We install and run paint stations inside furniture and fittings factories; we are paid by the painted piece and repair our own machines.
We need a six-axis collaborative robot arm that carries an automatic spray gun, 200 a year.

1. Carry 5 kg at the tool flange, gun and mounting included, with about 1 m of reach from the shoulder axis to the centre of the wrist.
2. Turn the three arm axes at 180°/s or more, and the three wrist axes at 300°/s or more.
3. Bring the tool flange back to a taught point within ±0.1 mm.
4. Weigh no more than 32 kg with the gun, so that two people can lift it onto its table.
5. Fit our tables: 20 mm steel, four M8 threads on a 144 mm square, and two 8 mm H7 dowel holes at (48, -76) and (-48, 76) mm from its centre. Keep the base plate within 200 mm square; the supply plug may stand out on one side.
6. Offer the tool face ISO 9409-1-50-4-M6 and mount our gun: 0.62 kg, barrel 34 mm, body 38 x 40 mm, fed by two 10 mm hoses and one 6 mm hose.
7. Turn the base at least 150° each way with the hoses on.
8. Run from our cabinet: 48 V DC at 1.2 kW, 24 V for control, a CAN bus and an emergency stop.
9. Work beside painters, who teach it by hand. ISO 10218-1 applies. It must hold its position when power fails, and be movable without drive power.
10. Stand water-based overspray and a daily wipe with a wet cloth. We use no solvent paint.
11. Run 4,000 hours a year for five years before any joint is rebuilt.
12. Let one fitter exchange a joint on site in four hours with hand tools. A spare must fit any arm.
13. The maker should be an established automation builder, with machining, sheet metal, finishing, electronics and assembly, and suppliers of castings, forgings, extrusions, mouldings, gears and heat treatment.

**Design reasoning**

**What a stretched arm asks of its joints**

1. **Load case.** The worst pose is level and fully stretched. The links are 455 and 405 mm; the wrist adds up to √(165² + 148²) = 222 mm to the tool face, so the lever from the shoulder is 1,082 mm. With its centre on the tool face, the payload alone asks 5 × 9.81 × 1.08 = 53 N m. With the links' own weight, and the gun counted on top of the 5 kg, I estimate 157 N m at J2, 75 at J3, 21 at J4 and 12 at J5. These totals are still to be tested.

2. **A motor in every joint.** The alternative is to keep the wrist motors at the shoulder and drive through belts. Three wrist motors with brakes weigh 0.78 kg, so that saves at most 0.78 × 9.81 × 1.03 = 8 N m at J2, and a fitter would have to thread belts through the arm. Complete joint modules win.

**Folding without meeting itself**

3. **Links side by side.** With both links in one plane, the forearm would run into the upper arm. I set it 167 mm to the side, which leaves 167 - 64 - 50 = 53 mm between the tubes. The wrist steps back 135 mm, so the tool's axis lies only 32 mm off the upper arm's plane and twists it little. The price is that the last wrist drums can meet the upper arm; the controller keeps them 100 mm apart.

**Torque without backlash**

4. **Strain wave reducers, 101:1.** A planetary reducer with 3 arcminutes of play would let the tool move 0.00087 × 1,082 = 0.94 mm, against the ±0.1 mm asked.

5. **Three module sizes.** At 70% efficiency:
   - J1 and J2: 2.4 × 101 × 0.7 = 170 N m, rated 165. J2 needs 157. The next size down gives 85 and fails. J1 uses the same module, so both share their spare pieces.
   - J3: 1.25 × 101 × 0.7 = 88 N m, rated 85, against 75.
   - J4 to J6: 0.42 × 101 × 0.7 = 30 N m, rated 29, against 21 at most.
   - Speed: 3,600 / 101 rpm is 214°/s, and 6,100 / 101 rpm is 362°/s.

6. **One crossed roller bearing per output.** It takes thrust and tilting in 8 mm of height: 110 x 126, 90 x 106 and 60 x 76 mm. Slim bearings keep the necks small but limit life; I estimate 28,000 h for J1 at full stretch.

7. **Brakes on the motor shafts.** Referred to the output, J2's holds 3.2 × 101 = 323 N m, J3's 202 and the wrist's 61, all above the loads in item 1.

8. **An encoder on each side of the reducer.** The output ring reads 19 bits, a step of 0.013 mm at 1,082 mm. It therefore sees wind-up that the motor's encoder can't.

**Links that go back to the same place**

9. **Radial dowels in round sockets.** An outside flange for M5 heads would swell the 134 mm branch to about 155 mm. Instead, each output is a spigot in the next link's socket, placed by three dowels and held by radial screws within reach from outside. At J2's 330 N m peak, taken as bending, the most loaded dowel carries 330 / 0.084 = 3.9 kN, 84 mm being the least height of the dowels' triangle. In the foot it reaches least into the spigot: 3,900 / (8 × 6.25) = 78 MPa, where 7075 yields at about 500. The cast branch takes 3,900 / (8 × 8.9) = 55 MPa, where A356-T6 yields at about 165; that temper is still to be specified. All holes come from one master jig, so that links interchange.

10. **Wide, thin tubes.** The upper tube is 6061, 128 mm across with a 2 mm wall. The same metal at 64 mm would be less than a quarter as stiff. Its ends are glued over 20 mm and pinned; 330 N m of bending asks 4 × 330,000 / (π × 125² × 20) = 1.3 MPa of the glue.

11. **Cast T-shaped housings.** Seven A356 castings come from six patterns. The room inside a joint housing is wider than its openings, so it needs a sand core; a metal core couldn't be drawn out.

**Power inside, paint outside**

12. **Harness through hollow joints.** 1,200 / 48 = 25 A, so the main plugs are rated 30 A and the cores are 4 mm² up to J3. Beyond it, 1.5 mm² serves behind a 15 A fuse. Grommets at both ends of each centre shaft keep the twist between them and off the plugs.

13. **Hoses outside.** A leak then stays out of the joints. Four clips guide the hoses, and a P-clip under the gun's bracket takes their pull off the fittings.

14. **Sealing.** O-rings close sockets, caps and modules, and lip seals close the outputs. The arm isn't purged, which rules out solvent paint.

15. **Gun mount.** An 8 mm bent 5052 bracket locates on the tool face by a boss and a pin. A slit clamp holds the barrel, and a ledge under the gun's body sets the angle of its fan.

**People within reach**

16. **Two channels in every joint.** Controller and monitor have separate supplies and read heads, and either can end the torque and drop the brake. Two buttons at the tool flange serve hand teaching. ISO 10218-1 also asks for a three-position enabling switch and an emergency stop there; both must be added. The control cable's four cores are all taken, so a two-channel way from their contacts to the cabinet has to be worked out. A button under each cap opens that joint's brake from 24 V or a battery.

**Making at 200 arms a year**

- Castings: 3.5 mm walls, with stock left on sockets and seats for machining.
- Rings, hubs, foot, tube ends and flanges: turned, then drilled. Output flanges are 7075, most others 6061.
- Motor shafts: 42CrMo4, turned, hardened and ground for bearings and seals.
- Caps: spun from 5052 sheet, with the rim turned afterwards to fit its O-ring.
- Tubes: sawn, with their ends bored true for the glue.
- Bought: reducers, motors, brakes, bearings, encoders, seals, plugs, gun and regulator.

**Assembly and service**

1. Build the output with its bearing, then the motor. Mesh and bolt the two splines and fit the brake before the wave generator enters from the front.
2. Add the bearing carrier, encoders, boards and harness, and run the module in on the bench.
3. Bolt it into its casting. Join J1, J2 and the upper tube on the bench, then set them on the foot.
4. Build outward, feeding the harness ahead; fit dowels before screws, both with medium thread locker.
5. Close the caps, fit gun and hoses, set the zeros and calibrate.
6. To exchange a joint, open the caps, unplug the harness, take out the radial screws and draw the dowels by their threads. Before that, a jacking stand must carry all beyond the joint: at J1 most of 28 kg, too much for one fitter.

**Check against the brief**

1. Payload and reach: reach met, 455 + 405 + 165 = 1,025 mm. Payload to be tested: by estimate J2 has only 8 N m in hand with the gun on top of 5 kg.
2. Speed: met away from painters, 210 and 360°/s with light loads; beside them the limit in item 9 is lower, and the buyer must say whether that will do. Lifting at full stretch, motor power limits J2 to 750 × 0.7 / 157 = 3.3 rad/s, about 190°/s, and J4 to 170 × 0.7 / 21 = 5.7 rad/s, about 325°/s. Both pass by under a tenth on my load estimates, so they aren't shown: above 167 N m at J2 or 22.7 at J4, a stronger motor is needed. The motors' ratings add up to 2,400 W, so the cabinet's 1,200 W won't drive every axis at full power together.
3. Repeatability: to be tested.
4. Mass: to be weighed. The pieces add up to about 28 kg, over my 24.6 kg budget but under the limit.
5. Table: size and bolts met, dowels not yet. The plate is 174 mm square, and the M8 bolts enter 11.4 mm. Their 9 mm holes alone would let the arm sit up to 0.5 mm off, so two 8 x 24 mm dowels place it. They are driven through the plate and 11 mm into the table before the bolts are tightened, and a puller draws them by their threads. Being m6, they have at most 0.009 mm of play, so a slight error in spacing jams the second: its hole in the plate must become a slot.
6. Tool face and gun: met, with four M6 on a 50 mm circle, a 31.5 mm recess, and a clamp bored 34.1 mm for the 34 mm barrel.
7. Base travel: the controller allows about 175° each way with hoses; their slack and wear are to be tested.
8. Supply: not shown. The base connector's 40 A poles take the 25 A, but the controller must cap all axes together at 1,200 W, and the buyer must confirm a braking resistor and a separate 48 V stop line in the cabinet.
9. Safety: not met until the points that hold up release, listed below, are closed; the rest is to be tested. The layout is category 3, but the performance level rests on firmware and validation, and contact forces must be measured. Stretched, with J2, J3 and J4 turning the same way, the tool can move at 3.67 × (1.08 + 0.63) + 6.28 × 0.22 = 7.7 m/s; beside painters both channels must hold it to a lower speed, set by those forces, which costs output. The brakes hold the loads worked out above. Moving the arm without drive power means taking off a cap first, which is slow. For anyone pinned, each cap needs a sealed plunger over its button, and the brake must open in short pulses, lest the arm fall. How long a pulse may last, and what keeps a wiping cloth from pressing the plunger, have to be worked out. There are no hard stops, so both channels guard the travel limits: 175° each way at J1 and J4 to J6, 120° from upright at J2, and 165° from straight at J3. They also keep the wrist drums a hand's width, 100 mm, off the upper arm, and all that J2 swings as far off the table: at 120° the elbow's axis would otherwise lie 455 × sin 30° - 168 = 60 mm below the table's top.
10. Overspray and wiping: to be tested.
11. 20,000 hours: to be tested. J1's output bearing should last, by the estimate of 28,000; the lives of the other output bearings, reducers and twisting cores must be worked out before release.
12. Exchange in four hours: not met until there is a jacking stand, as one fitter can't hold what lies beyond J1; the time is then to be tested. Spares should fit by the common jig, whose tolerance has to be worked out for the tight dowels, but the new joint's zero must be set, and J1's harness has no plug at the base connector: its cores must be undone there first.
13. Maker: open. The work needs only the trades listed, but no builder has been chosen.

**Open points, not yet in the model below**

- These hold up release: enabling switch and emergency stop, cap plungers and brake pulses, and the speed limit beside painters.
- The stand can follow, but before any joint is exchanged. Its reach over the table and its grip on the arm have to be worked out.
- Also due before release: the table dowel's slot, the castings' temper, the power cap, the buyer's word on the cabinet, and the lives and jig tolerance named above.

design.py (build123d, millimetres) builds the pieces and their assembly, and ends with product, the parts list, where each made piece names the folder of its shop programs. Its other words: bodies: what moves as one, the first standing still; joins: how the copies of a body hold; joints: a tree, each at 0 in the pose drawn; couples: gears, screws, belts and cables; cables: drawn only; order: each copy with the way it comes from, and how far; show: about six seconds of the product at work; stands: false if it is held, hung or bolted down; mounted: what a wall, door or bench holds; yearly: how many are made in a year; spec: the ratings, loads, sizes and flows of such a product; drives: what moves each axis; tools: tool points with their payload. Part 1 of 4:

FILE: design.py
"""Six-axis collaborative arm with an automatic spray gun: 5 kg payload, about 1 m reach.

Each joint is a module in a cast T-shaped housing. A module's z runs from its outer clamp plate (z = 0) back to its cap,
and its x along the housing's branch. Its output flange is a spigot, held in the next link's socket by radial dowels and screws.
"""

import math
from collections import defaultdict, namedtuple
from functools import cache

from build123d import *


class Sizes:
    """A set of named sizes."""

    def __init__(self, **sizes):
        self.__dict__.update(sizes)


# ---------------------------------------------------------------- links and pose
UPPER_ARM = 455  # J2 to J3
FOREARM = 405  # J3 to J4
SWING, SHOULDER, ELBOW, WRIST = -17, 23, 44, 50  # J1 from the foot's edge; J2 from upright; J3 and J4 from straight

# ---------------------------------------------------------------- fits, edges and threads
GAP = 1  # between a housing and the link that turns in front of it
FIT = 0.04  # comes off each pilot and glued seat inside a joint
CLOSE_FIT = 0.01  # comes off the seats that centre the reducer and the encoders
SPIGOT_FIT, MILLED_FIT = 0.04, 0.1  # come off the spigots between links, in a bored and in a milled socket
WIDE_FIT = 0.15  # comes off a wide pilot that enters a milled bore
PRESS = 0.01  # a k5 journal and an m6 dowel are so much over their size
BOND = 0.02  # play in a glued bearing seat
NIP = 0.03  # a clamp plate squeezes its bearing ring and shim so much before it seats
SHIM, SHIM_PLAY = 0.5, 0.3  # the shims are picked to the measured ring and seat, from 0.44 to 0.68 thick in steps of 0.02
SEAL_GRIP = 0.3  # a lip seal's rubber jacket is so much over its bore
TAP_PAST = 1.5  # full thread beyond a screw's tip
LEAD = 0.5  # lead-in chamfer
EDGE = 0.3  # broken edge
PITCH = {3: 0.5, 4: 0.7, 5: 0.8, 6: 1, 8: 1.25}
CLEARANCE = {3: 3.4, 4: 4.5, 5: 5.5, 6: 6.6, 8: 9}
CAP_HEAD = {3: 5.5, 4: 7, 5: 8.5, 6: 10, 8: 13}  # ISO 4762
COUNTERBORE = {3: 6, 4: 7.5, 5: 9.5}
WASHER = {3: (3.2, 7, 0.5), 6: (6.4, 12, 1.6), 8: (8.4, 16, 1.6)}  # ISO 7089: bore, outside, thickness
SUNK_HEAD = 2.24  # ISO 10642, times the thread
SUNK = 0.3  # a countersunk head or a dowel lies so far under the round face
DRILL_POINT = 140
CORD, GROOVE_W, GROOVE_DEPTH = 1.5, 2, 1.2  # O-rings, squeezed 20%

# ---------------------------------------------------------------- spigots and sockets between links
# No face seats against them: floor and mouth stay END_PLAY clear, and the floor only stops the spigot within the dowels' lead-in.
# Dowel and screw holes come from one setting of a master jig, so links interchange; they are out of step, so that a link fits one way only.
LARGE_JOIN = Sizes(d=115, fit=MILLED_FIT, depth=15, m=5, n=12, wall=8, pin=8, pins=(0, 124, 236))
ELBOW_JOIN = Sizes(d=95, fit=SPIGOT_FIT, depth=13, m=4, n=12, wall=7, pin=6, pins=(0, 124, 236))
FOREARM_JOIN = Sizes(d=88, fit=SPIGOT_FIT, depth=12, m=4, n=8, wall=6.5, pin=6, pins=(0, 135, 225))
WRIST_JOIN = Sizes(d=65, fit=SPIGOT_FIT, depth=12, m=4, n=8, wall=5, pin=5, pins=(0, 135, 225))
END_PLAY = 0.2
PULL_THREAD = {5: 3, 6: 4, 8: 5}  # DIN 7979
SHOULDER_STEP = 3  # width of a socket's floor, which takes the O-ring

# ---------------------------------------------------------------- inside every joint
RATIO = 101  # 200 and 202 teeth: the flexspline is held, the circular spline is the output
PILOT = 1.5  # height of the pilots between stacked pieces
ROLLER_W, ROLLER_SECTION = 8, 8  # slim crossed roller bearings
BALL_W, CENTRE_BALL_W = 7, 4  # ball bearings of the motor shaft and of the centre shaft
BALL_SHOULDER = 3  # on the diameter: it touches one ring only
SEAL_W, SEAL_SECTION = 4, 4
SPRING_H = 1  # wave spring, fitted
SNAP_T, SNAP_W, SNAP_GROOVE = 1, 3, 0.5  # snap rings on the motor shaft
FLEX_PLATE_T = 3
CARRIER_SEAT, CARRIER_T, CARRIER_PILOT, CARRIER_WALL = 2.5, 3, 2, 3  # the bearing carrier, which shuts the output flange's bore behind the wave generator
CARRIER_SCREWS = (3, 8, 4)
CARRIER_FIT = 0.06  # comes off its pilot: it finds its centre while the motor is turned, and is then screwed tight
CASE_PILOT, CASE_GROOVE_AT = 9, 4.5  # the output housing in the casting
CASE_PIN, CASE_PIN_L = 3, 8  # clocks the module in its casting
ZERO_HOLE = 3  # in the output housing's rim: a gauge lines it up with the next link's first dowel
KEEPER_SCREWS = (3, 8, 2)  # hold the module together outside its casting
BRAKE_FLANGE, COVER_SKIRT, BRAKE_SCREW_ANGLE = 3, 4, 30
BRAKE_WEAR = 0.8  # the disc's seat runs so far past the brake's fixed face: however it wears, the disc meets that face and never the shaft's shoulder
RING_T, HEAD_H, HEAD_GAP = 2, 2, 0.5  # encoder rings and their read heads
HEAD_L, HEAD_W = 8, 4.6
BOARD_T = 1.6
LOWER_POST, MIDDLE_POST, POST_STUD, POST_AF, POST_NOTCH = 15, 8, 6, 5.5, 8
POST_ANGLE = 90  # the first of the cap's three posts, which pass the boards in notches
EARTH_POST, SINK_POST = 30, 112  # the boards' own posts: one takes the earth, and a pair the heat sink
BOARD_POSTS = (EARTH_POST, SINK_POST, -SINK_POST)
SINK_W, SINK_FLOOR, SINK_SCREW, GAP_PAD = 8, 10, 16, 2
# Encoder hubs, from the brake cover's back. Each slides by HUB_PLAY either way, until its ring meets a gauge that lies on the lower posts.
RINGS_AT = LOWER_POST - HEAD_H - HEAD_GAP
HUB_FRONT, HUB_COLLAR, SHAFT_END, HUB_PLAY, CENTRE_BALL_AT, TUBE_END = -4.5, -1, 3.3, 0.7, 5, 17.5
MOTOR_SET_AT, OUTPUT_SET_AT, SET_SCREW_ANGLES, SET_SCREW_L = 2, 14.5, (90, 180), 4
HEADER_L, HEADER_W, HEADER_X = 25.4, 5, 6  # 2 x 10 pins between the boards
BRAKE_LEAD, BRAKE_LEAD_ANGLE = 2, 148  # the coil's pair, and beside it that of the motor's thermistor
RELEASE = Sizes(w=7, h=7, stem=3, top=12)  # the brake's release button

# Plugs, mated: w across the poles, l along the leads, h thick; pad and hole: those of each pin on the board
LARGE_PLUG = Sizes(name="Large power plug", w=20.2, l=31, h=8.4, poles=3, pitch=6, pad=4.4, hole=2.7, latch=False)  # MR60: 30 A, 60 A peak, cups for 4 mm2
SMALL_PLUG = Sizes(name="Small power plug", w=12, l=21, h=5.2, poles=3, pitch=3.5, pad=3, hole=1.9, latch=False)  # MR30: 15 A, 30 A peak, cups for 1.5 mm2
MOTOR_PLUG = Sizes(name="Wrist motor plug", w=12.7, l=17.5, h=5.5, poles=3, pitch=3, pad=2.2, hole=1.1, latch=True)  # Micro-Fit+: 13 A, crimps for 1 mm2
BRAKE_PLUG = Sizes(name="Brake plug", w=10, l=11, h=5.3, poles=4, pitch=2, pad=1.4, hole=0.8, latch=True)  # 3 A, crimps for 0.25 mm2
CONTROL_PLUG = Sizes(name="Control plug", w=10, l=8, h=5.3, poles=4, pitch=2, pad=1.4, hole=0.8, latch=True)  # the same, upright
TOOL_PLUG = Sizes(name="Tool plug", w=12, l=17, h=5.2, poles=3, pitch=3.5, pad=3, hole=1.9, latch=False)  # MR30, upright
UPRIGHT_PLUGS = (CONTROL_PLUG, TOOL_PLUG)

# Harness: (diameter, finish, x, y) in a grommet of the 48 V core, earth and ground, in the order of a plug's poles, and of the control cable,
# a star quad of 0.25 mm2 with 24 V, the stop line and the bus pair; neck: that of its grommets
ARM_HARNESS = Sizes(name="Arm", neck=11.5, cores=[(3.4, "red plastic", 0, 2.4), (3.4, "green plastic", 2.4, 0), (3.4, "black plastic", 0, -2.4), (2.7, "grey plastic", -1.9, 0)])  # 4 mm2
WRIST_HARNESS = Sizes(name="Wrist", neck=9, cores=[(2.2, "red plastic", 0, 1.6), (2.2, "green plastic", 1.6, 0), (2.2, "black plastic", 0, -1.6), (2.7, "grey plastic", -1.9, 0)])  # 1.5 mm2
GROMMET_RIM, GROMMET_NECK, GROMMET_SEAT = 1.5, 4, 4  # its flange, the neck on that, and the bearing carrier's web, which it lines
CORE_GRIP = 0.3  # each core's hole is so much under its diameter, and the tie is drawn so far into the neck
LINK_BEND = 20  # of the harness in the foot and in the forearm root
NECK_TIE = Sizes(w=2.5, t=1, head=(3.5, 4.5, 3.5))

# Drive boards. loop: the plug of the harness in the joint's bore; branch: that of the harness in the housing's branch. Each power plug is given
# with the place where its leads leave, and controls are the places of their two control plugs. arch: the service loop's height
ARM_DRIVE = Sizes(name="Arm", loop=(LARGE_PLUG, 26, 29), branch=(LARGE_PLUG, 49, 0), motor=(LARGE_PLUG, -57, 0), controls=[(0, -20), (33, -14)],
                  arch=19.5, motor_lead=2.7, lead_pitch=3)  # 2.5 mm2
ELBOW_DRIVE = Sizes(name="Elbow", loop=(SMALL_PLUG, 21, 25), branch=(LARGE_PLUG, 49, 0), motor=(SMALL_PLUG, -45, 0), controls=ARM_DRIVE.controls,
                    arch=17, motor_lead=2.2, lead_pitch=2.5)  # 1.5 mm2
WRIST_DRIVE = Sizes(name="Wrist", loop=(SMALL_PLUG, 14.5, 20.5), branch=(SMALL_PLUG, 32, 3), motor=(MOTOR_PLUG, -34, 0), controls=[(1, -18), (17.5, -7)],
                    arch=15, motor_lead=1.9, lead_pitch=2)  # 1 mm2

# Bearings, covers, encoders and boards: one set for J1 to J3, one for J4 to J6; harness: the one in the branch; grommet: its oblong hole
ARM_SET = Sizes(name="Arm", tube=25, tube_bore=23, shaft_bore=28, journal=35, ball_od=47, centre_od=32, wave_seat=37, seal_land=42,
                brake_seat=34, hub_seat=33, key=3, key_l=8, key_depth=1.8, brake_od=68, brake_bore=42, brake_pcd=61,
                cover_od=96, cover_t=2.5, output_ring=(33, 46), motor_ring=(50, 60), post_pcd=88, cap_post=50, board=100, board_flat=45,
                grommet=(22, 12), header_y=-36, harness=ARM_HARNESS, window=(18, 8), brake_plug_r=47, release_at=(25, -33))
WRIST_SET = Sizes(name="Wrist", tube=12, tube_bore=10, shaft_bore=14, journal=20, ball_od=32, centre_od=18, wave_seat=22, seal_land=25,
                  brake_seat=19, hub_seat=18, key=2, key_l=6, key_depth=1.2, brake_od=48, brake_bore=27, brake_pcd=42,
                  cover_od=72, cover_t=2, output_ring=(20, 33), motor_ring=(37, 46), post_pcd=64, cap_post=45, board=74, board_flat=31,
                  grommet=(14, 10), header_y=-24, harness=WRIST_HARNESS, window=(14, 6), brake_plug_r=34, release_at=(18.5, -16))
CAP_T, CAP_BEND = 1.5, 2.5


def module(**sizes):
    """A joint size, with the height of each face in its stack."""
    j = Sizes(**sizes)
    r = j.set
    j.roller_od = j.roller_bore + 2 * ROLLER_SECTION
    j.land = j.roller_bore + 6  # under the output seal; also the shoulder and the clamp of the inner ring
    j.outer_shoulder = j.roller_od - 5
    j.throat = j.hub_pilot - 5  # the bore of output flange and inner clamp plate, which the wave generator passes
    j.recess = j.join.d - 2 * j.join.wall
    j.carrier_pcd = (j.throat + j.recess) / 2
    j.z_roller = j.plate_t + PILOT
    j.z_hub = j.z_roller + ROLLER_W
    j.z_front_ball = j.z_hub - PILOT - BALL_W
    j.z_tube = j.z_front_ball - 6.5
    j.z_web = j.z_tube - GROMMET_SEAT  # the bearing carrier's front
    j.z_spline = j.z_hub + j.inner_plate_t
    j.z_hat = j.z_spline + j.gear_l  # the flexspline's rear face
    j.z_motor = j.z_hat + FLEX_PLATE_T
    j.z_stack = j.z_motor + 1 + j.winding
    j.z_wall = j.z_stack + j.stack + j.winding + 1  # the motor housing's floor
    j.z_rear_ball = j.z_wall + PILOT
    j.z_brake = j.z_rear_ball + BALL_W
    j.z_disc = j.z_brake + BRAKE_FLANGE
    j.z_cover = j.z_brake + j.brake_l
    j.z_deck = j.z_cover + r.cover_t  # the brake cover's back, on which all posts stand
    j.z_control = j.z_deck + LOWER_POST
    j.z_shaft_end = j.z_deck + SHAFT_END
    j.z_tube_end = j.z_deck + TUBE_END
    j.z_encoder_hub = j.z_disc + r.key_l + 1.5
    j.z_drive = j.z_control + BOARD_T + MIDDLE_POST
    j.z_plugs = j.z_drive + BOARD_T
    j.z_top = j.z_deck + r.cap_post + CAP_T
    j.z_keys = (j.z_hub + 0.5 + r.key_l / 2, j.z_disc + 0.5 + r.key_l / 2)
    j.z_snap_rings = (j.z_front_ball + BALL_W, j.z_brake)
    j.z_leads = j.z_wall - r.window[1] / 2
    return j


# High-torque strain wave sets, frameless motors and slim brakes; screws are (thread, length, count); harness: the one in the bore
# The crossed roller bearings are the slim series, as the necks leave no more room: J1's lasts about 28000 h at full stretch with 5 kg.
SIZE_32 = module(size=32, set=ARM_SET, join=LARGE_JOIN, neck=154, plate_t=7, z_case=12, case_pilot=136, case_pcd=144, case_screws=(4, 16, 12),
                 roller_bore=110, hub_pilot=88, inner_plate_t=3, teeth_d=81.3, spline_od=110, spline_w=14, spline_pcd=100, spline_screws=(5, 25, 12),
                 gear_l=42, hat_od=132, hat_bore=112, hat_t=3.5, hat_pcd=123, hat_screws=(5, 20, 12), motor_flange=4.5, waist=True,
                 motor_od=85, stack=23, winding=5.5, stator_bore=63, rotor_bore=51, sleeve=91, motor_nm=2.4, motor_w=750, rpm=3600,
                 brake_l=19, brake_nm=3.2, brake_screw=30, harness=ARM_HARNESS, drive=ARM_DRIVE, gear_nm=178, rated=165, peak=330, speed=210)
SIZE_25 = module(size=25, set=ARM_SET, join=ELBOW_JOIN, neck=130, plate_t=7, z_case=12, case_pilot=112, case_pcd=120, case_screws=(4, 16, 8),
                 roller_bore=90, hub_pilot=69, inner_plate_t=3, teeth_d=63.5, spline_od=85, spline_w=10, spline_pcd=75, spline_screws=(4, 20, 16),
                 gear_l=34, hat_od=104, hat_bore=86, hat_t=3, hat_pcd=96, hat_screws=(4, 16, 12), motor_flange=3, waist=True,
                 motor_od=70, stack=18, winding=5, stator_bore=51, rotor_bore=40, sleeve=76, motor_nm=1.25, motor_w=390, rpm=3600,
                 brake_l=17, brake_nm=2, brake_screw=25, harness=WRIST_HARNESS, drive=ELBOW_DRIVE, gear_nm=87, rated=85, peak=155, speed=210)
SIZE_17 = module(size=17, set=WRIST_SET, join=WRIST_JOIN, neck=92, plate_t=5.5, z_case=17, case_pilot=76, case_pcd=83, case_screws=(3, 20, 8),
                 roller_bore=60, hub_pilot=48, inner_plate_t=2.5, teeth_d=43.2, spline_od=60, spline_w=6.5, spline_pcd=54, spline_screws=(3, 16, 16),
                 gear_l=26.5, hat_od=73, hat_bore=58, hat_t=3, hat_pcd=67, hat_screws=(3, 16, 12), motor_flange=3, waist=False,
                 motor_od=50, stack=14, winding=4, stator_bore=35, rotor_bore=26, sleeve=55, motor_nm=0.42, motor_w=170, rpm=6100,
                 brake_l=14, brake_nm=0.6, brake_screw=22, harness=WRIST_HARNESS, drive=WRIST_DRIVE, gear_nm=31, rated=29, peak=54, speed=360)

# ---------------------------------------------------------------- caps and T-shaped housings
LARGE_CAP = Sizes(name="Large cap", d=168, height=16, flat=126, set=ARM_SET)
ELBOW_CAP = Sizes(name="Elbow cap", d=134, height=14, flat=108, set=ARM_SET)
WRIST_CAP = Sizes(name="Wrist cap", d=108, height=12, flat=92, set=WRIST_SET)
YAW_CAP = Sizes(name="Yaw cap", d=92, height=12, flat=76, set=WRIST_SET)
CAP_SKIRT = 7
CAP_SPIGOT, CAP_PLAY, CAP_SEAM = 5.2, 0.4, 0.3
CAP_LEAD, CAP_LEAD_ANGLE = 1.4, 20  # inside each cap's rim: it eases the cap over its O-ring
PRY_D, PRY_H = 16, 2  # two scallops under each cap's rim take a blade
WALL, FRONT_LIP, REAR_LIP, SOCKET_FLOOR = 3.5, 11, 6, 3.5


def housing(j, cap, **sizes):
    """A drum round module j; its branch stands at the height "at" and ends "reach" from the drum's axis."""
    return Sizes(j=j, cap=cap, drum=cap.d, front=j.z_case, rear=j.z_top - cap.height, **sizes)


LARGE_HOUSING = housing(SIZE_32, LARGE_CAP, name="Large housing", nose=6.5, branch=134, at=91, reach=100, blend=5, join=LARGE_JOIN)
ELBOW_HOUSING = housing(SIZE_25, ELBOW_CAP, name="Elbow housing", nose=1.5, branch=129, at=82, reach=81, blend=3, join=LARGE_JOIN)
PITCH_HOUSING = housing(SIZE_17, WRIST_CAP, name="Pitch housing", nose=3, branch=101, at=74, reach=67, blend=3, join=FOREARM_JOIN)
YAW_HOUSING = housing(SIZE_17, YAW_CAP, name="Yaw housing", nose=0.5, branch=78, at=83, reach=60, blend=4, join=WRIST_JOIN)
ROLL_HOUSING = housing(SIZE_17, WRIST_CAP, name="Roll housing", nose=3, branch=90, at=78, reach=81, blend=4.5, join=WRIST_JOIN)
FOREARM_ROOT = Sizes(name="Forearm root", j=None, drum=118, front=0, rear=141, collar=108, collar_l=12, end_flat=92, end_rise=7,
                     branch=107, at=73, reach=84, blend=3, join=ELBOW_JOIN)

# ---------------------------------------------------------------- tubes
COLLAR = 2  # from a socket's mouth to the tube; the tube end's collar fills it but for END_PLAY on each side
GLUE_L, GLUE_PLAY, GLUE_WALL, BORED_WALL = 20, 0.2, 2, 1.5  # the tubes are bored true for their ends
SLEEVE_ROOT, SLEEVE_TAPER = 3, 4  # a tube end keeps its spigot's bore so far past the collar, and then tapers to the glued sleeve, short of the pins
TUBE_PIN, TUBE_PIN_L = 4, 8  # two solid dowels in each end, pressed in wet with the glue: they shut their holes, place the end, and carry the earth across
UPPER_TUBE = Sizes(d=128, wall=2, join=LARGE_JOIN, length=UPPER_ARM - LARGE_HOUSING.reach - ELBOW_HOUSING.reach - 2 * COLLAR)
FOREARM_TUBE = Sizes(d=100, wall=2, join=FOREARM_JOIN, length=FOREARM - FOREARM_ROOT.at - PITCH_HOUSING.reach - 2 * COLLAR)

# ---------------------------------------------------------------- foot
PLATE, PLATE_T, PLATE_CORNER = 174, 12, 8
BOLT_L = 25
TABLE = BOLT_L - WASHER[8][2] - PLATE_T  # the table's face: the four bolts reach so far into it
FOOT_D, FOOT_TOP = 150, 76
BOLT_SPACING, DOWEL, DOWEL_AT = 144, 8, (48, 76)  # four M8 and two dowels hold the arm on its table
DOWEL_L, DOWEL_PROUD = 24, 1  # the same pull dowels as in the foot's socket; they stand so far out of the plate
FOOT_RECESS, FOOT_BORE, FOOT_PCD, FOOT_SCREWS = 2, 133, 141.5, (4, 12, 12)
FOOT_PIN, FOOT_PIN_L, FOOT_PINS = 4, 10, (120, 240)  # pressed into the foot, they clock it on its plate
FOOT_SLOT_L, FOOT_SLOT_W = 5, 4.04  # the plate takes the first in a hole, and the second in a slot that points at that hole
PLATE_POCKET, PLATE_FLOOR = FOOT_BORE, 3
INLET_Z, INLET_SEAT, INLET_SEAT_D, INLET_PLUG = 34, 73, 28, 68
INLET_THREAD = (20, 1.5)

# ---------------------------------------------------------------- tool flange, in the coordinates of J6's output
TOOL_D, TOOL_FACE = 80, -70
TOOL_HOUSING_END, LIGHT_RING_T = -47, 3
TOOL_JOIN = Sizes(d=WRIST_JOIN.d, fit=SPIGOT_FIT, depth=12, m=4, n=4, wall=5, pin=5, pins=(0, 120, 240))
TOOL_FLOOR, TOOL_BOARD, SPACER, SPACER_PCD, LIGHT_HOLE = -56, 52, 5, 40, 2.5
TOOL_PLUG_X = 3  # the harness's two plugs stand so far each side of the axis
TOOL_CROSSING = (-2.5, -5, 0, TOOL_PLUG_X)  # x of the harness's four cores, where they pass each other above those plugs
LEAD_PITCH, LEAD_PLUG_H = 2, 6  # the plugs of buttons and sockets
ISO_RIM, ISO_RIM_H, ISO_RECESS, ISO_RECESS_H, ISO_PCD, ISO_PIN = 63, 6, 31.5, 6, 50, 6  # ISO 9409-1-50-4-M6
CONTROLS_Z, SOCKET_Y, PANEL_PITCH, LIGHTS = -24, 9, 0.75, 6
BUTTON = Sizes(seat=38.5, head=14, thread=12, thread_l=12, depth=23, lead=7, rows=1)
SOCKET = Sizes(seat=36, head=13, thread=10, thread_l=12, depth=15, lead=11, rows=2)  # M8, four pins

# ---------------------------------------------------------------- gun: x along it, z = 0 on the tool face
BRACKET_T, BRACKET_W, BRACKET_BEND, BRACKET_CORNER = 8, 56, 12, 8
BRACKET_BACK, BRACKET_LEG, BRACKET_DROP, BRACKET_END = -36, 48, 95, 203
GUN_Z, GUN_BARREL, GUN_BODY, GUN_BODY_W, GUN_BODY_H = -42, 34, (193, 255), 38, 40
GUN_OUTLINE = [(14, 125), (14, 135), (9, 135), (9, 138), (30, 138), (32, 141), (32, 157), (GUN_BARREL, 158), (GUN_BARREL, 255), (26, 257), (26, 260),
               (36, 260), (38, 262), (38, 272), (30, 276), (8, 278), (4, 280)]  # diameter, x: needle knob, cylinder, barrel, ring, air cap
GUN_HORNS, GUN_FILTER_X, GUN_FILTER_D, GUN_FILTER_END = 290, 243, 24, -128
GUN_AIR_X, GUN_TRIGGER_X, GUN_ELBOW_TURN = 238, 208, 215
CLAMP_L, CLAMP_W, CLAMP_TOP, CLAMP_CHAMFER = 30, 45, -12, 4
CLAMP_PLAY, CLAMP_LEAD, CLAMP_LEAD_ANGLE = 0.1, 2, 30
LEDGE_L, LEDGE_Z = 5, GUN_Z - (GUN_BODY_H + CLAMP_PLAY) / 2  # the gun's shoulder seats on the clamp, and this ledge under its body sets the fan's angle
CLAMP_X = GUN_BODY[0] + LEDGE_L - CLAMP_L / 2
BOSS = Sizes(h=5, shank=16, shank_l=7, bore=10, play=0.02, grip=0.04)  # centres the bracket in the tool flange's recess
EARTH_X, EARTH_STUD, EARTH_THREAD, EARTH_LEAD = 205, (115, 21), 9, 3  # from the gun to the bracket
TERMINAL = Sizes(ring=9.5, hole=5.3, t=0.8, barrel=4, start=7, end=17.8)
CLAMP_SLIT, CLAMP_SCREW_Z, CLAMP_SCREW_SEAT, CLAMP_FEET = 1.5, -19.5, 11, 12
REGULATOR_X, REGULATOR_L, REGULATOR_W, REGULATOR_H = 140, 42, 36, 28
REGULATOR_SCREWS, REGULATOR_THREAD = 11.5, 10
PAINT_Z = -BRACKET_DROP - BRACKET_T - REGULATOR_H / 2
HOSE, TRIGGER_HOSE, HOSE_WALLS, BASE_CABLE = 10, 6, 2, 12
CLIP_W, CLIP_T, CLIP_PAD = 10, 1.5, (30, 20)
UPPER_CLIPS, FOREARM_CLIPS = (190, 290), (165, 225)  # from J2, and from J3
UPPER_CLIP_TURN, FOREARM_CLIP_TURN = 20, 40  # out of the arm's plane; the forearm's lie clear of the head's orbit
TIE = Sizes(w=4.8, t=1.3, head=(5.6, 8, 8))  # straps each clip to its tube
P_CLIP = Sizes(x=75, bore=20, w=12, band=0.8, liner=1.5, bend=1.5, legs=1.7, screw=15.5, end=21.5, hole=5.3)  # takes the hoses' pull off the fittings
SUPPLY_WAY = [(250, 65, 31), (373, 72, 40), (451, 67, 32), (518, 60, 13)]  # over the table

# Paint, atomising air and trigger air; no bend is tighter than four diameters
HOSE_BUNDLE = [(8, -5.2), (8, 5.2), (15, 0)]  # in a clip: out from the tube, and to the side
HOSE_TRAILS = [[(510, 290, 6), (393, 290, 30), (275, 290, 97), (125, 222, 205)], [(530, 310, 41), (403, 310, 79), (284, 310, 127), (130, 240, 215)],
               [(510, 300, 4), (393, 300, 29), (275, 300, 97), (136, 228, 205)]]
HOSE_ELBOW = [(-78, 278, 564), (-155, 342, 594), (-247, 325, 599), (-276, 233, 606), (-268, 120, 590)]  # behind the elbow
HOSE_WRIST = [(-198, 34, 63), (-153, -61, 33), (-116, -107, -40), (-66, -101, -104), (5, -42, -116)]  # in the gun's coordinates
HOSE_ENDS = [[], [(125, -26, -116), (173, -48, -99)], [(133, -33, -106), (157, -35, -97)]]
G_QUARTER = Sizes(name="G1/4", d=13.16, pitch=1.337, l=7, af=17, h=19, hose=HOSE)
G_EIGHTH = Sizes(name="G1/8", d=9.73, pitch=0.907, l=5.5, af=12, h=13, hose=TRIGGER_HOSE)


# ================================================================ sketches and holes
def corners(profile):
    """A profile's (diameter, z) or (diameter, z, chamfer) corners as (radius, z) points."""
    points, out = [Vector(p[0] / 2, p[1]) for p in profile], []
    for k, (p, corner) in enumerate(zip(points, profile)):
        sides = (points[k - 1], points[(k + 1) % len(points)])
        out += [p + (q - p).normalized() * corner[2] for q in sides] if len(corner) > 2 else [p]
    return [(p.X, p.Y) for p in out]


def section(profile, plane=Plane.XZ):
    """The half section of a round piece."""
    with BuildSketch(plane) as half:
        with BuildLine():
            Polyline(*corners(profile), close=True)
        make_face()
    return half.sketch


def ring(bore, outside, z0, z1, chamfer=0):
    return [(d, z, chamfer) if chamfer else (d, z) for d, z in ((bore, z0), (outside, z0), (outside, z1), (bore, z1))]


def groove(bore, d, z):
    """Corners of an O-ring's groove from z on, in a spigot of diameter d that enters the bore."""
    return [(d, z), (bore - 2 * GROOVE_DEPTH, z), (bore - 2 * GROOVE_DEPTH, z + GROOVE_W), (d, z + GROOVE_W)]


def nose(join, floor, way=1):
    """Corners of a spigot's end over a socket's floor, from its bore outward: its step closes the groove of the O-ring that lies in the socket's corner."""
    d, end, step = join.d - 2 * GROOVE_DEPTH, floor + way * END_PLAY, floor + way * GROOVE_W
    return [(join.d - 2 * join.wall, end, LEAD), (d, end, LEAD), (d, step), (join.d - join.fit, step, EDGE)][::way]


def at_angles(angles, pcd, z, face=1):
    """Places on a face that looks along +z (face = 1) or -z."""
    return [Rot(0, 0, angle) * Pos(pcd / 2, 0, z) * Rot(0 if face > 0 else 180, 0, 0) for angle in angles]


def bolt_circle(n, pcd, z, face=1, first=None):
    """Evenly spaced places; the first lies half a step from x."""
    first = 180 / n if first is None else first
    return at_angles([first + 360 * k / n for k in range(n)], pcd, z, face)


def outward(spots):
    return [at * Rot(0, 90, 0) for at in spots]


def around(n, d, z, first=None):
    """Places round a cylinder, looking outward."""
    return outward(bolt_circle(n, d, z, first=first))


Holes = namedtuple("Holes", "places d depth thread pitch thread_depth counterbore countersink reamed", defaults=(0, 0, 0, None, 0, False))


def tapped(places, m, depth, through=False, pitch=None):
    pitch = pitch or PITCH[m]
    return Holes(places, m - pitch, depth if through else depth + 3 * pitch, m, pitch, depth)


def clearance(places, m, depth, counterbore=0):
    return Holes(places, CLEARANCE[m], depth, counterbore=(COUNTERBORE[m], counterbore) if counterbore else None)


def reamed(places, d, depth):
    return Holes(places, d, depth, reamed=True)


def socket_holes(join, outside, mouth):
    """Countersunk holes and dowel holes round a socket whose mouth looks along +z of its place."""
    z, depth = -join.depth / 2, (outside - join.d) / 2 + 1
    return [Holes([mouth * at for at in around(join.n, outside, z)], CLEARANCE[join.m], depth, countersink=SUNK_HEAD * join.m + 2 * SUNK),
            reamed([mouth * at for at in outward(at_angles(join.pins, outside, z))], join.pin, depth)]


def spigot_holes(join, mouth):
    """Their mates in the spigot that sits in the socket at mouth."""
    z, depth = -join.depth / 2, join.wall + 1
    return [tapped([mouth * at for at in around(join.n, join.d, z)], join.m, depth, through=True),
            reamed([mouth * at for at in outward(at_angles(join.pins, join.d, z))], join.pin, depth)]


def cut_holes(*patterns):
    """Cuts each pattern of holes into the part that is being built."""
    for h in patterns:
        wall = [(h.thread, 1), (h.thread, -h.thread_depth), (h.d, -h.thread_depth)] if h.thread else [(h.d, 1)]
        if h.thread and h.thread_depth == h.depth:
            wall = wall[:2]
        if h.counterbore:
            wall = [(h.counterbore[0], 4), (h.counterbore[0], -h.counterbore[1]), (wall[0][0], -h.counterbore[1]), *wall[1:]]
        if h.countersink:
            wall = [(h.countersink + 2, 1), (h.d, (h.d - h.countersink) / 2)]
        tip = -h.depth - h.d / 2 / math.tan(math.radians(DRILL_POINT / 2))
        tool = Solid.revolve(section([(0, wall[0][1]), *wall, (h.d, -h.depth), (0, tip)]).face(), 360, Axis.Z)
        with Locations(*h.places):
            add(tool, mode=Mode.SUBTRACT)


UP = (Align.CENTER, Align.CENTER, Align.MIN)
DOWN = (Align.CENTER, Align.CENTER, Align.MAX)


# ================================================================ joint modules: made pieces
def output_flange_profile(j):
    """A ring: the wave generator goes in through it."""
    join, z_pilot, z_shim = j.join, j.z_hub - PILOT, j.z_roller - SHIM + NIP
    return [*nose(join, -GAP - join.depth), (join.d - join.fit, -GAP), (j.land, 0), (j.land, z_shim), (j.roller_bore, z_shim), (j.roller_bore, j.z_hub, LEAD),
            (j.hub_pilot, j.z_hub, EDGE), (j.hub_pilot, z_pilot), (j.throat, z_pilot, EDGE), (j.throat, CARRIER_SEAT, EDGE), (j.recess, CARRIER_SEAT)]


def carrier_screw_places(j, z):
    return bolt_circle(CARRIER_SCREWS[2], j.carrier_pcd, z, -1, first=0)


def output_flange_holes(j):
    (m, length, n), (small, small_l, _) = j.spline_screws, CARRIER_SCREWS
    return [tapped(bolt_circle(n, j.spline_pcd, j.z_hub), m, length - j.spline_w - j.inner_plate_t + TAP_PAST),
            tapped(carrier_screw_places(j, CARRIER_SEAT), small, small_l - CARRIER_T + TAP_PAST), *spigot_holes(j.join, Pos(0, 0, -GAP))]


@cache
def make_output_flange(j):
    with BuildPart() as flange:
        revolve(section(output_flange_profile(j)), Axis.Z)
        cut_holes(*output_flange_holes(j))
    return flange.part


def bearing_carrier_profile(j):
    r, (length, width) = j.set, j.set.grommet
    boss, rim, pilot, hub = length + 2 * CARRIER_WALL, j.recess - LEAD, j.throat - CARRIER_FIT, r.ball_od + 2 * CARRIER_WALL
    front, z_pilot, z_ball, z_spring = CARRIER_SEAT - CARRIER_T, CARRIER_SEAT + CARRIER_PILOT, j.z_hub - PILOT, j.z_front_ball - SPRING_H
    return [(width, j.z_web), (boss, j.z_web, EDGE), (boss, front), (rim, front, EDGE), (rim, CARRIER_SEAT, EDGE), (pilot, CARRIER_SEAT), (pilot, z_pilot, LEAD),
            (hub, z_pilot), (hub, z_ball, EDGE), (r.ball_od, z_ball, LEAD), (r.ball_od, z_spring), (r.tube + FIT, z_spring, LEAD), (r.tube + FIT, j.z_tube), (width, j.z_tube)]


def bearing_carrier_holes(j):
    return [clearance(carrier_screw_places(j, CARRIER_SEAT - CARRIER_T), CARRIER_SCREWS[0], CARRIER_T)]


@cache
def make_bearing_carrier(j):
    """Holds the motor shaft's front bearing with its wave spring, the centre shaft, and the grommet that anchors the harness to the output."""
    with BuildPart() as carrier:
        revolve(section(bearing_carrier_profile(j)), Axis.Z)
        with BuildSketch(Plane.XY.offset(j.z_web)):
            SlotOverall(*j.set.grommet, rotation=90)
        extrude(amount=GROMMET_SEAT + EDGE, mode=Mode.SUBTRACT)
        cut_holes(*bearing_carrier_holes(j))
    return carrier.part


def shim_sizes(j, outer):
    """Bore and outside of the shim in front of the crossed roller bearing's outer or inner ring."""
    return (j.outer_shoulder, j.roller_od - SHIM_PLAY) if outer else (j.roller_bore + SHIM_PLAY, j.land)


@cache
def make_shim(j, outer):
    bore, outside = shim_sizes(j, outer)
    with BuildPart() as shim:
        with BuildSketch():
            Circle(outside / 2)
            Circle(bore / 2, mode=Mode.SUBTRACT)
        extrude(amount=SHIM)
    return shim.part


def keeper_places(j, z):
    return bolt_circle(KEEPER_SCREWS[2], j.case_pcd, z, -1, first=90)


def case_pin_places(j, z, face):
    return at_angles([180], j.case_pcd, z, face)


def outer_clamp_profile(j):
    seal_od, rim = j.land + 2 * SEAL_SECTION, j.z_roller - SHIM + NIP
    return [(seal_od, 0, EDGE), (j.neck, 0, LEAD), (j.neck, j.plate_t, EDGE), (j.roller_od - FIT, j.plate_t), (j.roller_od - FIT, rim, EDGE),
            (j.outer_shoulder, rim), (j.outer_shoulder, SEAL_W), (seal_od, SEAL_W)]


def outer_clamp_holes(j):
    (m, _, n), keeper = j.case_screws, KEEPER_SCREWS[0]
    return [clearance(bolt_circle(n, j.case_pcd, 0, -1), m, j.plate_t, counterbore=m), clearance(keeper_places(j, 0), keeper, j.plate_t, counterbore=keeper)]


@cache
def make_outer_clamp_plate(j):
    with BuildPart() as plate:
        revolve(section(outer_clamp_profile(j)), Axis.Z)
        cut_holes(*outer_clamp_holes(j))
    return plate.part


def inner_clamp_profile(j):
    pilot, bore, front = j.hub_pilot - CLOSE_FIT, j.throat, j.z_hub - PILOT + EDGE
    return [(bore, front), (pilot, front, EDGE), (pilot, j.z_hub), (j.land, j.z_hub, EDGE), (j.land, j.z_spline + PILOT, EDGE),
            (j.spline_od, j.z_spline + PILOT, EDGE), (j.spline_od, j.z_spline), (bore, j.z_spline, EDGE)]


def inner_clamp_holes(j):
    m, _, n = j.spline_screws
    return [clearance(bolt_circle(n, j.spline_pcd, j.z_spline), m, j.inner_plate_t)]


@cache
def make_inner_clamp_plate(j):
    with BuildPart() as plate:
        revolve(section(inner_clamp_profile(j)), Axis.Z)
        cut_holes(*inner_clamp_holes(j))
    return plate.part


def output_housing_profile(j):
    pilot, rim, bore, seat = j.case_pilot - WIDE_FIT, j.hat_od + 2.5, j.spline_od + 1.5, j.z_hat - j.hat_t
    step, z_pilot, z_rim = j.z_spline + PILOT + 1, j.z_case + CASE_PILOT, j.z_hat - LEAD
    waist = [(rim, step + 3), (bore + 5, step + 3), (bore + 5, seat - 3 * j.hat_screws[0]), (rim, seat - 3 * j.hat_screws[0])] if j.waist else []
    return [(j.roller_od, j.plate_t, LEAD), (j.neck, j.plate_t, EDGE), (j.neck, j.z_case, EDGE), (pilot, j.z_case),
            *groove(j.case_pilot, pilot, j.z_case + CASE_GROOVE_AT), (pilot, z_pilot - 1), (rim, z_pilot + 1), *waist, (rim, z_rim, EDGE),
            (j.hat_od, z_rim, EDGE), (j.hat_od, seat), (bore, seat, EDGE), (bore, step), (j.outer_shoulder, step), (j.outer_shoulder, j.z_hub), (j.roller_od, j.z_hub)]


def output_housing_holes(j):
    (m, length, n), (keeper, keeper_l, _), rim = j.hat_screws, KEEPER_SCREWS, j.z_case - j.plate_t
    keeper_depth = min(keeper + keeper_l - j.plate_t + TAP_PAST, rim)
    return [tapped(bolt_circle(n, j.hat_pcd, j.z_hat - j.hat_t), m, length - j.motor_flange - FLEX_PLATE_T - j.hat_t + TAP_PAST),
            clearance(bolt_circle(j.case_screws[2], j.case_pcd, j.plate_t, -1), j.case_screws[0], rim),
            tapped(keeper_places(j, j.plate_t), keeper, keeper_depth, through=keeper_depth == rim), reamed(case_pin_places(j, j.plate_t, -1), CASE_PIN, rim),
            reamed(around(1, j.neck, j.plate_t + rim / 2, first=0), ZERO_HOLE, ZERO_HOLE)]


@cache
def make_output_housing(j):
    with BuildPart() as case:
        revolve(section(output_housing_profile(j)), Axis.Z)
        cut_holes(*output_housing_holes(j))
    return case.part


def flexspline_plate_profile(j):
    r = j.set
    seal_od, front, pilot = r.seal_land + 2 * SEAL_SECTION, j.z_hat - SEAL_W, j.z_hat - PILOT
    return [(seal_od, front, EDGE), (seal_od + 4, front, EDGE), (seal_od + 4, pilot), (j.hat_bore - FIT, pilot, EDGE), (j.hat_bore - FIT, j.z_hat),
            (j.hat_od, j.z_hat, EDGE), (j.hat_od, j.z_motor, EDGE), (j.sleeve, j.z_motor, EDGE), (j.sleeve, j.z_motor - PILOT),
            (r.seal_land + 2, j.z_motor - PILOT), (r.seal_land + 2, j.z_hat), (seal_od, j.z_hat)]


def flexspline_plate_holes(j):
    return [clearance(bolt_circle(j.hat_screws[2], j.hat_pcd, j.z_motor), j.hat_screws[0], FLEX_PLATE_T)]


@cache
def make_flexspline_plate(j):
    with BuildPart() as plate:
        revolve(section(flexspline_plate_profile(j)), Axis.Z)
        cut_holes(*flexspline_plate_holes(j))
    return plate.part


def motor_housing_profile(j):
    """The rear bearing's outer ring is shut in between a lip and the brake's flange, which the recess centres."""
    r = j.set
    front, flange, step, back = j.z_motor - PILOT + EDGE, j.z_motor + j.motor_flange, j.z_wall + 3, j.z_brake + PILOT
    bore, boss, recess, lip = j.motor_od + FIT, r.brake_od + 4, r.brake_od + FIT, r.ball_od - BALL_SHOULDER
    return [(bore, front, LEAD), (j.sleeve - FIT, front, EDGE), (j.sleeve - FIT, j.z_motor), (j.hat_od, j.z_motor, EDGE), (j.hat_od, flange, EDGE),
            (j.sleeve, flange), (j.sleeve, step, LEAD), (boss, step), (boss, back, EDGE), (recess, back, EDGE), (recess, j.z_brake), (r.ball_od, j.z_brake, LEAD),
            (r.ball_od, j.z_rear_ball), (lip, j.z_rear_ball), (lip, j.z_wall, EDGE), (j.motor_od - 2, j.z_wall), (j.motor_od - 2, j.z_stack + j.stack), (bore, j.z_stack + j.stack)]


def brake_screw_places(r, z):
    return bolt_circle(3, r.brake_pcd, z, first=BRAKE_SCREW_ANGLE)


def window_plane(j):
    """Across the window on -x that the motor's leads pass before they get their plug."""
    return Plane((0, 0, j.z_leads), x_dir=(0, 1, 0), z_dir=(-1, 0, 0))


def motor_housing_holes(j):
    return [clearance(bolt_circle(j.hat_screws[2], j.hat_pcd, j.z_motor, -1), j.hat_screws[0], j.motor_flange),
            tapped(brake_screw_places(j.set, j.z_brake), 3, j.z_brake - j.z_wall, through=True)]


@cache
def make_motor_housing(j):
    with BuildPart() as case:
        revolve(section(motor_housing_profile(j)), Axis.Z)
        with BuildSketch(window_plane(j)):
            SlotOverall(*j.set.window)
        extrude(amount=j.sleeve / 2, mode=Mode.SUBTRACT)
        cut_holes(*motor_housing_holes(j))
    return case.part


def motor_shaft_profile(j):
    """One snap ring holds the wave generator to its shoulder, the other the rear bearing."""
    r = j.set
    (z_wave, z_rear), z_shoulder, z_land, z_rotor = j.z_snap_rings, j.z_spline + j.spline_w + 1.5, j.z_hat - SEAL_W - 3, j.z_stack - 2
    collar, seat, shoulder, wave = max(j.rotor_bore, r.seal_land) + 3, j.rotor_bore - FIT, r.journal + BALL_SHOULDER, r.wave_seat - CLOSE_FIT
    journal, floor, hub, z_bell = r.journal + PRESS, r.journal - 2 * SNAP_GROOVE, r.hub_seat - CLOSE_FIT, z_rotor + j.stack + 4
    return [(r.shaft_bore, j.z_front_ball, EDGE), (journal, j.z_front_ball, LEAD), (journal, z_wave), (floor, z_wave), (floor, z_wave + SNAP_T), (wave, z_wave + SNAP_T, EDGE),
            (wave, z_shoulder), (r.wave_seat + 2, z_shoulder), (r.wave_seat + 2, z_land - 1.5), (r.seal_land, z_land), (r.seal_land, z_rotor - 2),
            (collar, z_rotor - 2, EDGE), (collar, z_rotor), (seat, z_rotor), (seat, z_bell, LEAD), (shoulder, z_bell), (shoulder, j.z_rear_ball),
            (journal, j.z_rear_ball), (journal, z_rear), (floor, z_rear), (floor, z_rear + SNAP_T), (journal, z_rear + SNAP_T), (journal, j.z_disc - BRAKE_WEAR - EDGE),
            (r.brake_seat - FIT, j.z_disc - BRAKE_WEAR), (r.brake_seat - FIT, j.z_encoder_hub - 1), (hub, j.z_encoder_hub), (hub, j.z_shaft_end, EDGE), (r.shaft_bore, j.z_shaft_end, LEAD)]


def keyways(j):
    """Height and floor of the keyways for the wave generator and the brake disc, both on +x."""
    r = j.set
    return [(z, seat / 2 - r.key_depth) for z, seat in zip(j.z_keys, (r.wave_seat, r.brake_seat))]


@cache
def make_motor_shaft(j):
    with BuildPart() as shaft:
        revolve(section(motor_shaft_profile(j)), Axis.Z)
        for z, floor in keyways(j):
            with BuildSketch(Plane.YZ.offset(floor)):
                with Locations((0, z)):
                    SlotOverall(j.set.key_l, j.set.key, rotation=90)
            extrude(amount=j.set.key, mode=Mode.SUBTRACT)
    return shaft.part


def centre_shaft_profile(j):
    return ring(j.set.tube_bore, j.set.tube, j.z_tube, j.z_tube_end, EDGE)


@cache
def make_centre_shaft(j):
    """Turns with the output: it guards the harness from the motor shaft, and carries the output encoder's ring."""
    with BuildPart() as tube:
        revolve(section(centre_shaft_profile(j)), Axis.Z)
    return tube.part


def hub_collar(r):
    return r.hub_seat + 2 * SET_SCREW_L


def encoder_hub_profile(r):
    """The motor ring's hub, which also takes the centre shaft's bearing; z = 0 on the brake cover's back."""
    sleeve, collar, rib, (ring_bore, ring_od) = r.hub_seat + 4, hub_collar(r), r.centre_od - 2, r.motor_ring
    top, floor, recess = RINGS_AT - RING_T, CENTRE_BALL_AT + CENTRE_BALL_W, r.output_ring[1] + 1
    return [(r.hub_seat, HUB_FRONT, EDGE), (sleeve, HUB_FRONT, EDGE), (sleeve, HUB_COLLAR), (collar, HUB_COLLAR, EDGE), (collar, floor - 1.5), (ring_od, floor - 1.5, 1),
            (ring_od, top), (ring_bore - FIT, top), (ring_bore - FIT, top + 1, EDGE), (recess, top + 1), (recess, floor), (r.centre_od + BOND, floor, EDGE),
            (r.centre_od + BOND, CENTRE_BALL_AT), (rib, CENTRE_BALL_AT), (rib, SHAFT_END + HUB_PLAY), (r.hub_seat, SHAFT_END + HUB_PLAY)]


def encoder_hub_holes(r):
    return [tapped(outward(at_angles(SET_SCREW_ANGLES, hub_collar(r), MOTOR_SET_AT)), 3, SET_SCREW_L + 1, through=True)]


@cache
def make_encoder_hub(r):
    with BuildPart() as hub:
        revolve(section(encoder_hub_profile(r)), Axis.Z)
        cut_holes(*encoder_hub_holes(r))
    return hub.part


def output_hub_profile(r):
    """The output ring's hub on the centre shaft; z = 0 on the brake cover's back."""
    bore, (ring_bore, ring_od), top = r.tube + CLOSE_FIT, r.output_ring, RINGS_AT - RING_T
    return [(bore, top - 1, EDGE), (ring_od, top - 1, EDGE), (ring_od, top), (ring_bore - FIT, top), (ring_bore - FIT, TUBE_END, EDGE), (bore, TUBE_END, EDGE)]


def output_hub_holes(r):
    return [tapped(outward(at_angles(SET_SCREW_ANGLES, r.output_ring[0], OUTPUT_SET_AT)), 3, SET_SCREW_L + 1, through=True)]


@cache
def make_output_hub(r):
    with BuildPart() as hub:
        revolve(section(output_hub_profile(r)), Axis.Z)
        cut_holes(*output_hub_holes(r))
    return hub.part


def brake_cover_profile(r):
    """z = 0 on the brake's back."""
    bore = hub_collar(r) + 2
    return [(r.brake_od, -COVER_SKIRT, EDGE), (r.cover_od, -COVER_SKIRT, EDGE), (r.cover_od, r.cover_t, EDGE), (bore, r.cover_t, EDGE), (bore, 0), (r.brake_od, 0)]


def cap_post_places(r, z):
    return bolt_circle(3, r.post_pcd, z, first=POST_ANGLE)


def brake_cover_holes(r):
    return [tapped(cap_post_places(r, r.cover_t) + at_angles(BOARD_POSTS, r.post_pcd, r.cover_t), 3, r.cover_t + COVER_SKIRT, through=True),
            clearance(brake_screw_places(r, r.cover_t), 3, r.cover_t)]


@cache
def make_brake_cover(r):
    """Keeps lining dust from the encoders, and carries the posts of boards and cap; leads and plugs pass its two flats."""
    with BuildPart() as cover:
        revolve(section(brake_cover_profile(r)), Axis.Z)
        Box(2 * r.board_flat, 2 * r.cover_od, r.cover_od, mode=Mode.INTERSECT)
        cut_holes(*brake_cover_holes(r))
    return cover.part


@cache
def make_joint_board(r, length, width):
    """The outline that control board and drive board share, with a round or oblong hole in its middle; cables pass its two flats."""
    with BuildPart() as board:
        with BuildSketch():
            Circle(r.board / 2)
            Rectangle(2 * r.board_flat, r.board, mode=Mode.INTERSECT)
            if length > width:
                SlotOverall(length, width, rotation=90, mode=Mode.SUBTRACT)
            else:
                Circle(width / 2, mode=Mode.SUBTRACT)
            with Locations(*at_angles(BOARD_POSTS, r.post_pcd, 0)):
                Circle(1.6, mode=Mode.SUBTRACT)
            with PolarLocations(r.post_pcd / 2 + POST_NOTCH, 3, POST_ANGLE):
                SlotOverall(3 * POST_NOTCH, POST_NOTCH, mode=Mode.SUBTRACT)
        extrude(amount=BOARD_T)
    return board.part


def make_control_board(r):
    hole = r.output_ring[0] + 2
    return make_joint_board(r, hole, hole)


def drill_for(plugs):
    """The holes for the poles of these (plug, place) pairs, in the board that is being built."""
    for plug, at in plugs:
        with Locations(*[at * Pos(pole) for pole in pole_places(plug)]):
            Hole(plug.hole / 2)


@cache
def make_drive_board(j):
    with BuildPart() as board:
        add(make_joint_board(j.set, *j.set.grommet))
        drill_for(drive_plugs(j).values())
    return board.part


def heat_sink(r):
    """The bar over the three half bridges: its place on the drive board, its length and its height."""
    post = at_angles([SINK_POST], r.post_pcd, 0)[0].position
    return Sizes(x=post.X, y=post.Y, length=math.ceil(2 * post.Y + SINK_W), pad=math.floor(2 * post.Y - SINK_W),
                 height=r.cap_post - LOWER_POST - MIDDLE_POST - 2 * BOARD_T - GAP_PAD)

def heat_sink_holes(r):
    s = heat_sink(r)
    return [clearance([Pos(0, y, s.height) for y in (s.y, -s.y)], 3, s.height, counterbore=s.height - SINK_FLOOR)]


@cache
def make_heat_sink(r):
    """Leads the bridge's heat from a soft pad on the MOSFETs to a second one under the cap."""
    s = heat_sink(r)
    with BuildPart() as bar:
        Box(SINK_W, s.length, s.height, align=UP)
        Box(SINK_W, s.pad, GAP_PAD, align=UP, mode=Mode.SUBTRACT)
        cut_holes(*heat_sink_holes(r))
    return bar.part


def drive_plugs(j):
    """Each plug on the drive board, with its place: its poles lie along y of that, and its leads leave along +x, or upward from a control plug."""
    s = j.drive
    lying = {use: (plug, Pos(x, y) * Rot(0, 0, 0 if x > 0 else 180)) for use, (plug, x, y) in (("loop", s.loop), ("branch", s.branch), ("motor", s.motor))}
    upright = {f"{use} control": (CONTROL_PLUG, Pos(x, y) * Rot(0, 0, 90)) for use, (x, y) in zip(("loop", "branch"), s.controls)}
    return lying | {"brake": (BRAKE_PLUG, Rot(0, 0, BRAKE_LEAD_ANGLE) * Pos(j.set.brake_plug_r, 0))} | upright


def tool_plugs():
    return [(TOOL_PLUG, Pos(-TOOL_PLUG_X, 0) * Rot(0, 0, 180)), (CONTROL_PLUG, Pos(TOOL_PLUG_X, 0))]


def pole_y(plug, n):
    return (n - (plug.poles - 1) / 2) * plug.pitch


def pole_places(plug):
    """A plug that lies has its pins at its back."""
    x = 0 if plug in UPRIGHT_PLUGS else plug.pad / 2 + EDGE - plug.l
    return [(x, pole_y(plug, n)) for n in range(plug.poles)]


def read_heads(r):
    """One head hangs over the motor's ring, and two over the output's, one for each channel: their mean is free of the ring's run-out and of the board's shift."""
    output = (r.output_ring[1] - HEAD_W) / 2
    return [(0, sum(r.motor_ring) / 4), (0, output), (0, -output)]


def bend_radius(d):
    return 3 * d + 1


# ================================================================ housings, caps, tubes and foot
def branch_plane(t, reach=0):
    """Across the branch: z runs out along it, x along the drum."""
    return Plane((reach, 0, t.at), x_dir=(0, 0, 1), z_dir=(1, 0, 0))


def tee_body(t, past):
    """Drum and branch with the blend between them, each end drawn out by past."""
    with BuildPart() as tee:
        with Locations((0, 0, t.front - past)):
            Cylinder(t.drum / 2, t.rear - t.front + 2 * past, rotation=(0, 0, 180), align=UP)
        with BuildSketch(branch_plane(t)):
            Circle(t.branch / 2)
        extrude(amount=t.reach + past)
        fillet(tee.edges().filter_by(GeomType.BSPLINE), t.blend)
    return tee.part


def socket_profile(join, mouth, inside, stock=0):
    """The room of a socket and of the taper behind it, from the mouth inward; stock is left on what is machined."""
    floor, bore, d = mouth - join.depth, join.d - 2 * SHOULDER_STEP, join.d - 2 * stock
    seat = [(bore, mouth)] if stock else [(d + 2 * LEAD, mouth), (d, mouth - LEAD), (d, floor), (bore, floor)]
    return [*seat, (bore, floor - SOCKET_FLOOR), (inside, floor - SOCKET_FLOOR - (inside - bore) / 2)]


def tee_room(t, stock=0, past=1):
    """All that is hollow in a housing; it runs out of each opening by past."""
    inside = t.drum - 2 * WALL
    if t.j:
        pilot, lip, rear = t.j.case_pilot - 2 * stock, t.front + FRONT_LIP, t.drum - 2 * REAR_LIP
        mouth = [(pilot, t.front)] if stock else [(pilot + 2 * LEAD, t.front), (pilot, t.front + LEAD)]
        drum = [*mouth, (pilot, lip - stock), (inside, lip - stock + (inside - pilot) / 2), (inside, t.rear - 5), (rear, t.rear - 2), (rear, t.rear + CAP_SPIGOT + past), (0, t.rear + CAP_SPIGOT + past)]
    else:
        drum = [(d, -z) for d, z in socket_profile(FOREARM_JOIN, 0, inside, stock)]
        drum += [(inside, t.rear - t.end_rise - WALL, 3), (t.end_flat - WALL, t.rear - WALL - 1), (0, t.rear - WALL - 1)]
    branch = socket_profile(t.join, t.reach, t.branch - 2 * WALL, stock)
    with BuildPart() as room:
        revolve(section([(0, t.front - past), (drum[0][0], t.front - past), *drum], Plane.XZ.rotated((0, 0, 180))), Axis.Z)
        revolve(section([(0, t.reach + past), (branch[0][0], t.reach + past), *branch, (branch[-1][0], 0), (0, 0)],
                        Plane((0, 0, t.at), x_dir=(0, 0, 1), z_dir=(0, 1, 0))), Axis((0, 0, t.at), (1, 0, 0)))
    return room.part


def tee_ends(t):
    """The profile to which the drum's two ends are formed; the branch lies between them."""
    wide = 4 * t.reach
    if t.j:
        bore = t.drum - 2 * CAP_T
        spigot, end = bore - CAP_PLAY, t.rear + CAP_SPIGOT
        return [(0, t.front), (t.drum - 2 * t.nose, t.front), (t.drum + 2, t.front + t.nose + 1), (wide, t.front + t.nose + 1), (wide, t.rear), (spigot, t.rear),
                *groove(bore, spigot, t.rear + 1.5), (spigot, end, LEAD), (0, end)]
    taper = (t.drum - t.collar) / 2 + 1
    return [(0, 0), (t.collar, 0, LEAD), (t.collar, t.collar_l - 1), (t.drum + 2, t.collar_l + taper - 1), (wide, t.collar_l + taper - 1),
            (wide, t.rear - t.end_rise - 0.5), (t.drum + 2, t.rear - t.end_rise - 0.5), (t.end_flat, t.rear), (0, t.rear)]


def tee_sockets(t):
    """Size, outside and mouth of the branch's socket; the forearm root has another in its collar."""
    branch = (t.join, t.branch, branch_plane(t, t.reach).location)
    return [branch] if t.j else [branch, (FOREARM_JOIN, t.collar, Rot(180, 0, 0))]


def tee_holes(t):
    holes = [h for socket in tee_sockets(t) for h in socket_holes(*socket)]
    if t.j:
        m, length, n = t.j.case_screws
        holes += [tapped(bolt_circle(n, t.j.case_pcd, t.front, -1), m, length - t.front + m + TAP_PAST), reamed(case_pin_places(t.j, t.front, -1), CASE_PIN, CASE_PIN_L / 2 + 1)]
    return holes


def pry_places(t):
    """The scallops reach in to the spigot that the cap sits on."""
    return bolt_circle(2, t.drum - 2 * CAP_T + PRY_D, t.rear - PRY_H)


@cache
def make_housing(t):
    with BuildPart() as case:
        add(tee_body(t, 10))
        revolve(section(tee_ends(t), Plane.XZ.rotated((0, 0, 180))), Axis.Z, mode=Mode.INTERSECT)
        split(bisect_by=branch_plane(t, t.reach), keep=Keep.BOTTOM)
        add(tee_room(t), mode=Mode.SUBTRACT)
        if t.j:
            with Locations(*pry_places(t)):
                Cylinder(PRY_D / 2, PRY_H + 1, align=UP, mode=Mode.SUBTRACT)
        cut_holes(*tee_holes(t))
    return case.part


def cap_line(c, inset):
    """A cap's section from its middle to its rim, inset from the outside; z = 0 on the outside of its top."""
    rise, run = c.height - CAP_SKIRT - CAP_SEAM, (c.d - c.flat) / 2
    slope = math.atan2(rise, run)
    r = c.d / 2 - inset
    points = [(0, -inset), (c.flat / 2 - inset * math.tan(slope / 2), -inset), (r, -rise - inset * math.tan(math.pi / 4 - slope / 2)), (r, CAP_SEAM - c.height)]
    with BuildLine() as line:
        FilletPolyline(*points, radius=CAP_BEND + CAP_T - inset)
    return line.wire()


def cap_rim(c):
    """(diameter, z) corners of a cap's rim from inside out: the lead-in, the land and the broken edge."""
    bore, z = c.d - 2 * CAP_T, CAP_SEAM - c.height
    return [(bore, z + CAP_LEAD), (bore + 2 * CAP_LEAD * math.tan(math.radians(CAP_LEAD_ANGLE)), z), (c.d - 2 * EDGE, z), (c.d, z + EDGE)]


def cap_holes(c):
    return [clearance(cap_post_places(c.set, 0), 3, CAP_T)]


@cache
def make_cap(c):
    with BuildPart() as cap:
        with BuildSketch(Plane.XZ):
            with BuildLine():
                add([cap_line(c, 0), cap_line(c, CAP_T)])
                Line((0, 0), (0, -CAP_T))
                Line((c.d / 2, CAP_SEAM - c.height), (c.d / 2 - CAP_T, CAP_SEAM - c.height))
            make_face()
        revolve(axis=Axis.Z)
        rim = cap_rim(c)
        revolve(section([*rim, (c.d, -c.height), (rim[0][0], -c.height)]), Axis.Z, mode=Mode.SUBTRACT)
        cut_holes(*cap_holes(c))
    return cap.part


def tube_profile(t):
    bore, seat, deep = t.d - 2 * t.wall, t.d - 2 * BORED_WALL, GLUE_L + 1
    return [(seat, 0, LEAD), (t.d, 0), (t.d, t.length), (seat, t.length, LEAD), (seat, t.length - deep), (bore, t.length - deep), (bore, deep), (seat, deep)]


def tube_pin_holes(t, *levels):
    return reamed([at for z in levels for at in around(2, t.d, z)], TUBE_PIN, TUBE_PIN_L)


def tube_holes(t):
    return [tube_pin_holes(t, GLUE_L / 2, t.length - GLUE_L / 2)]


@cache
def make_tube(t):
    with BuildPart() as tube:
        revolve(section(tube_profile(t)), Axis.Z)
        cut_holes(*tube_holes(t))
    return tube.part
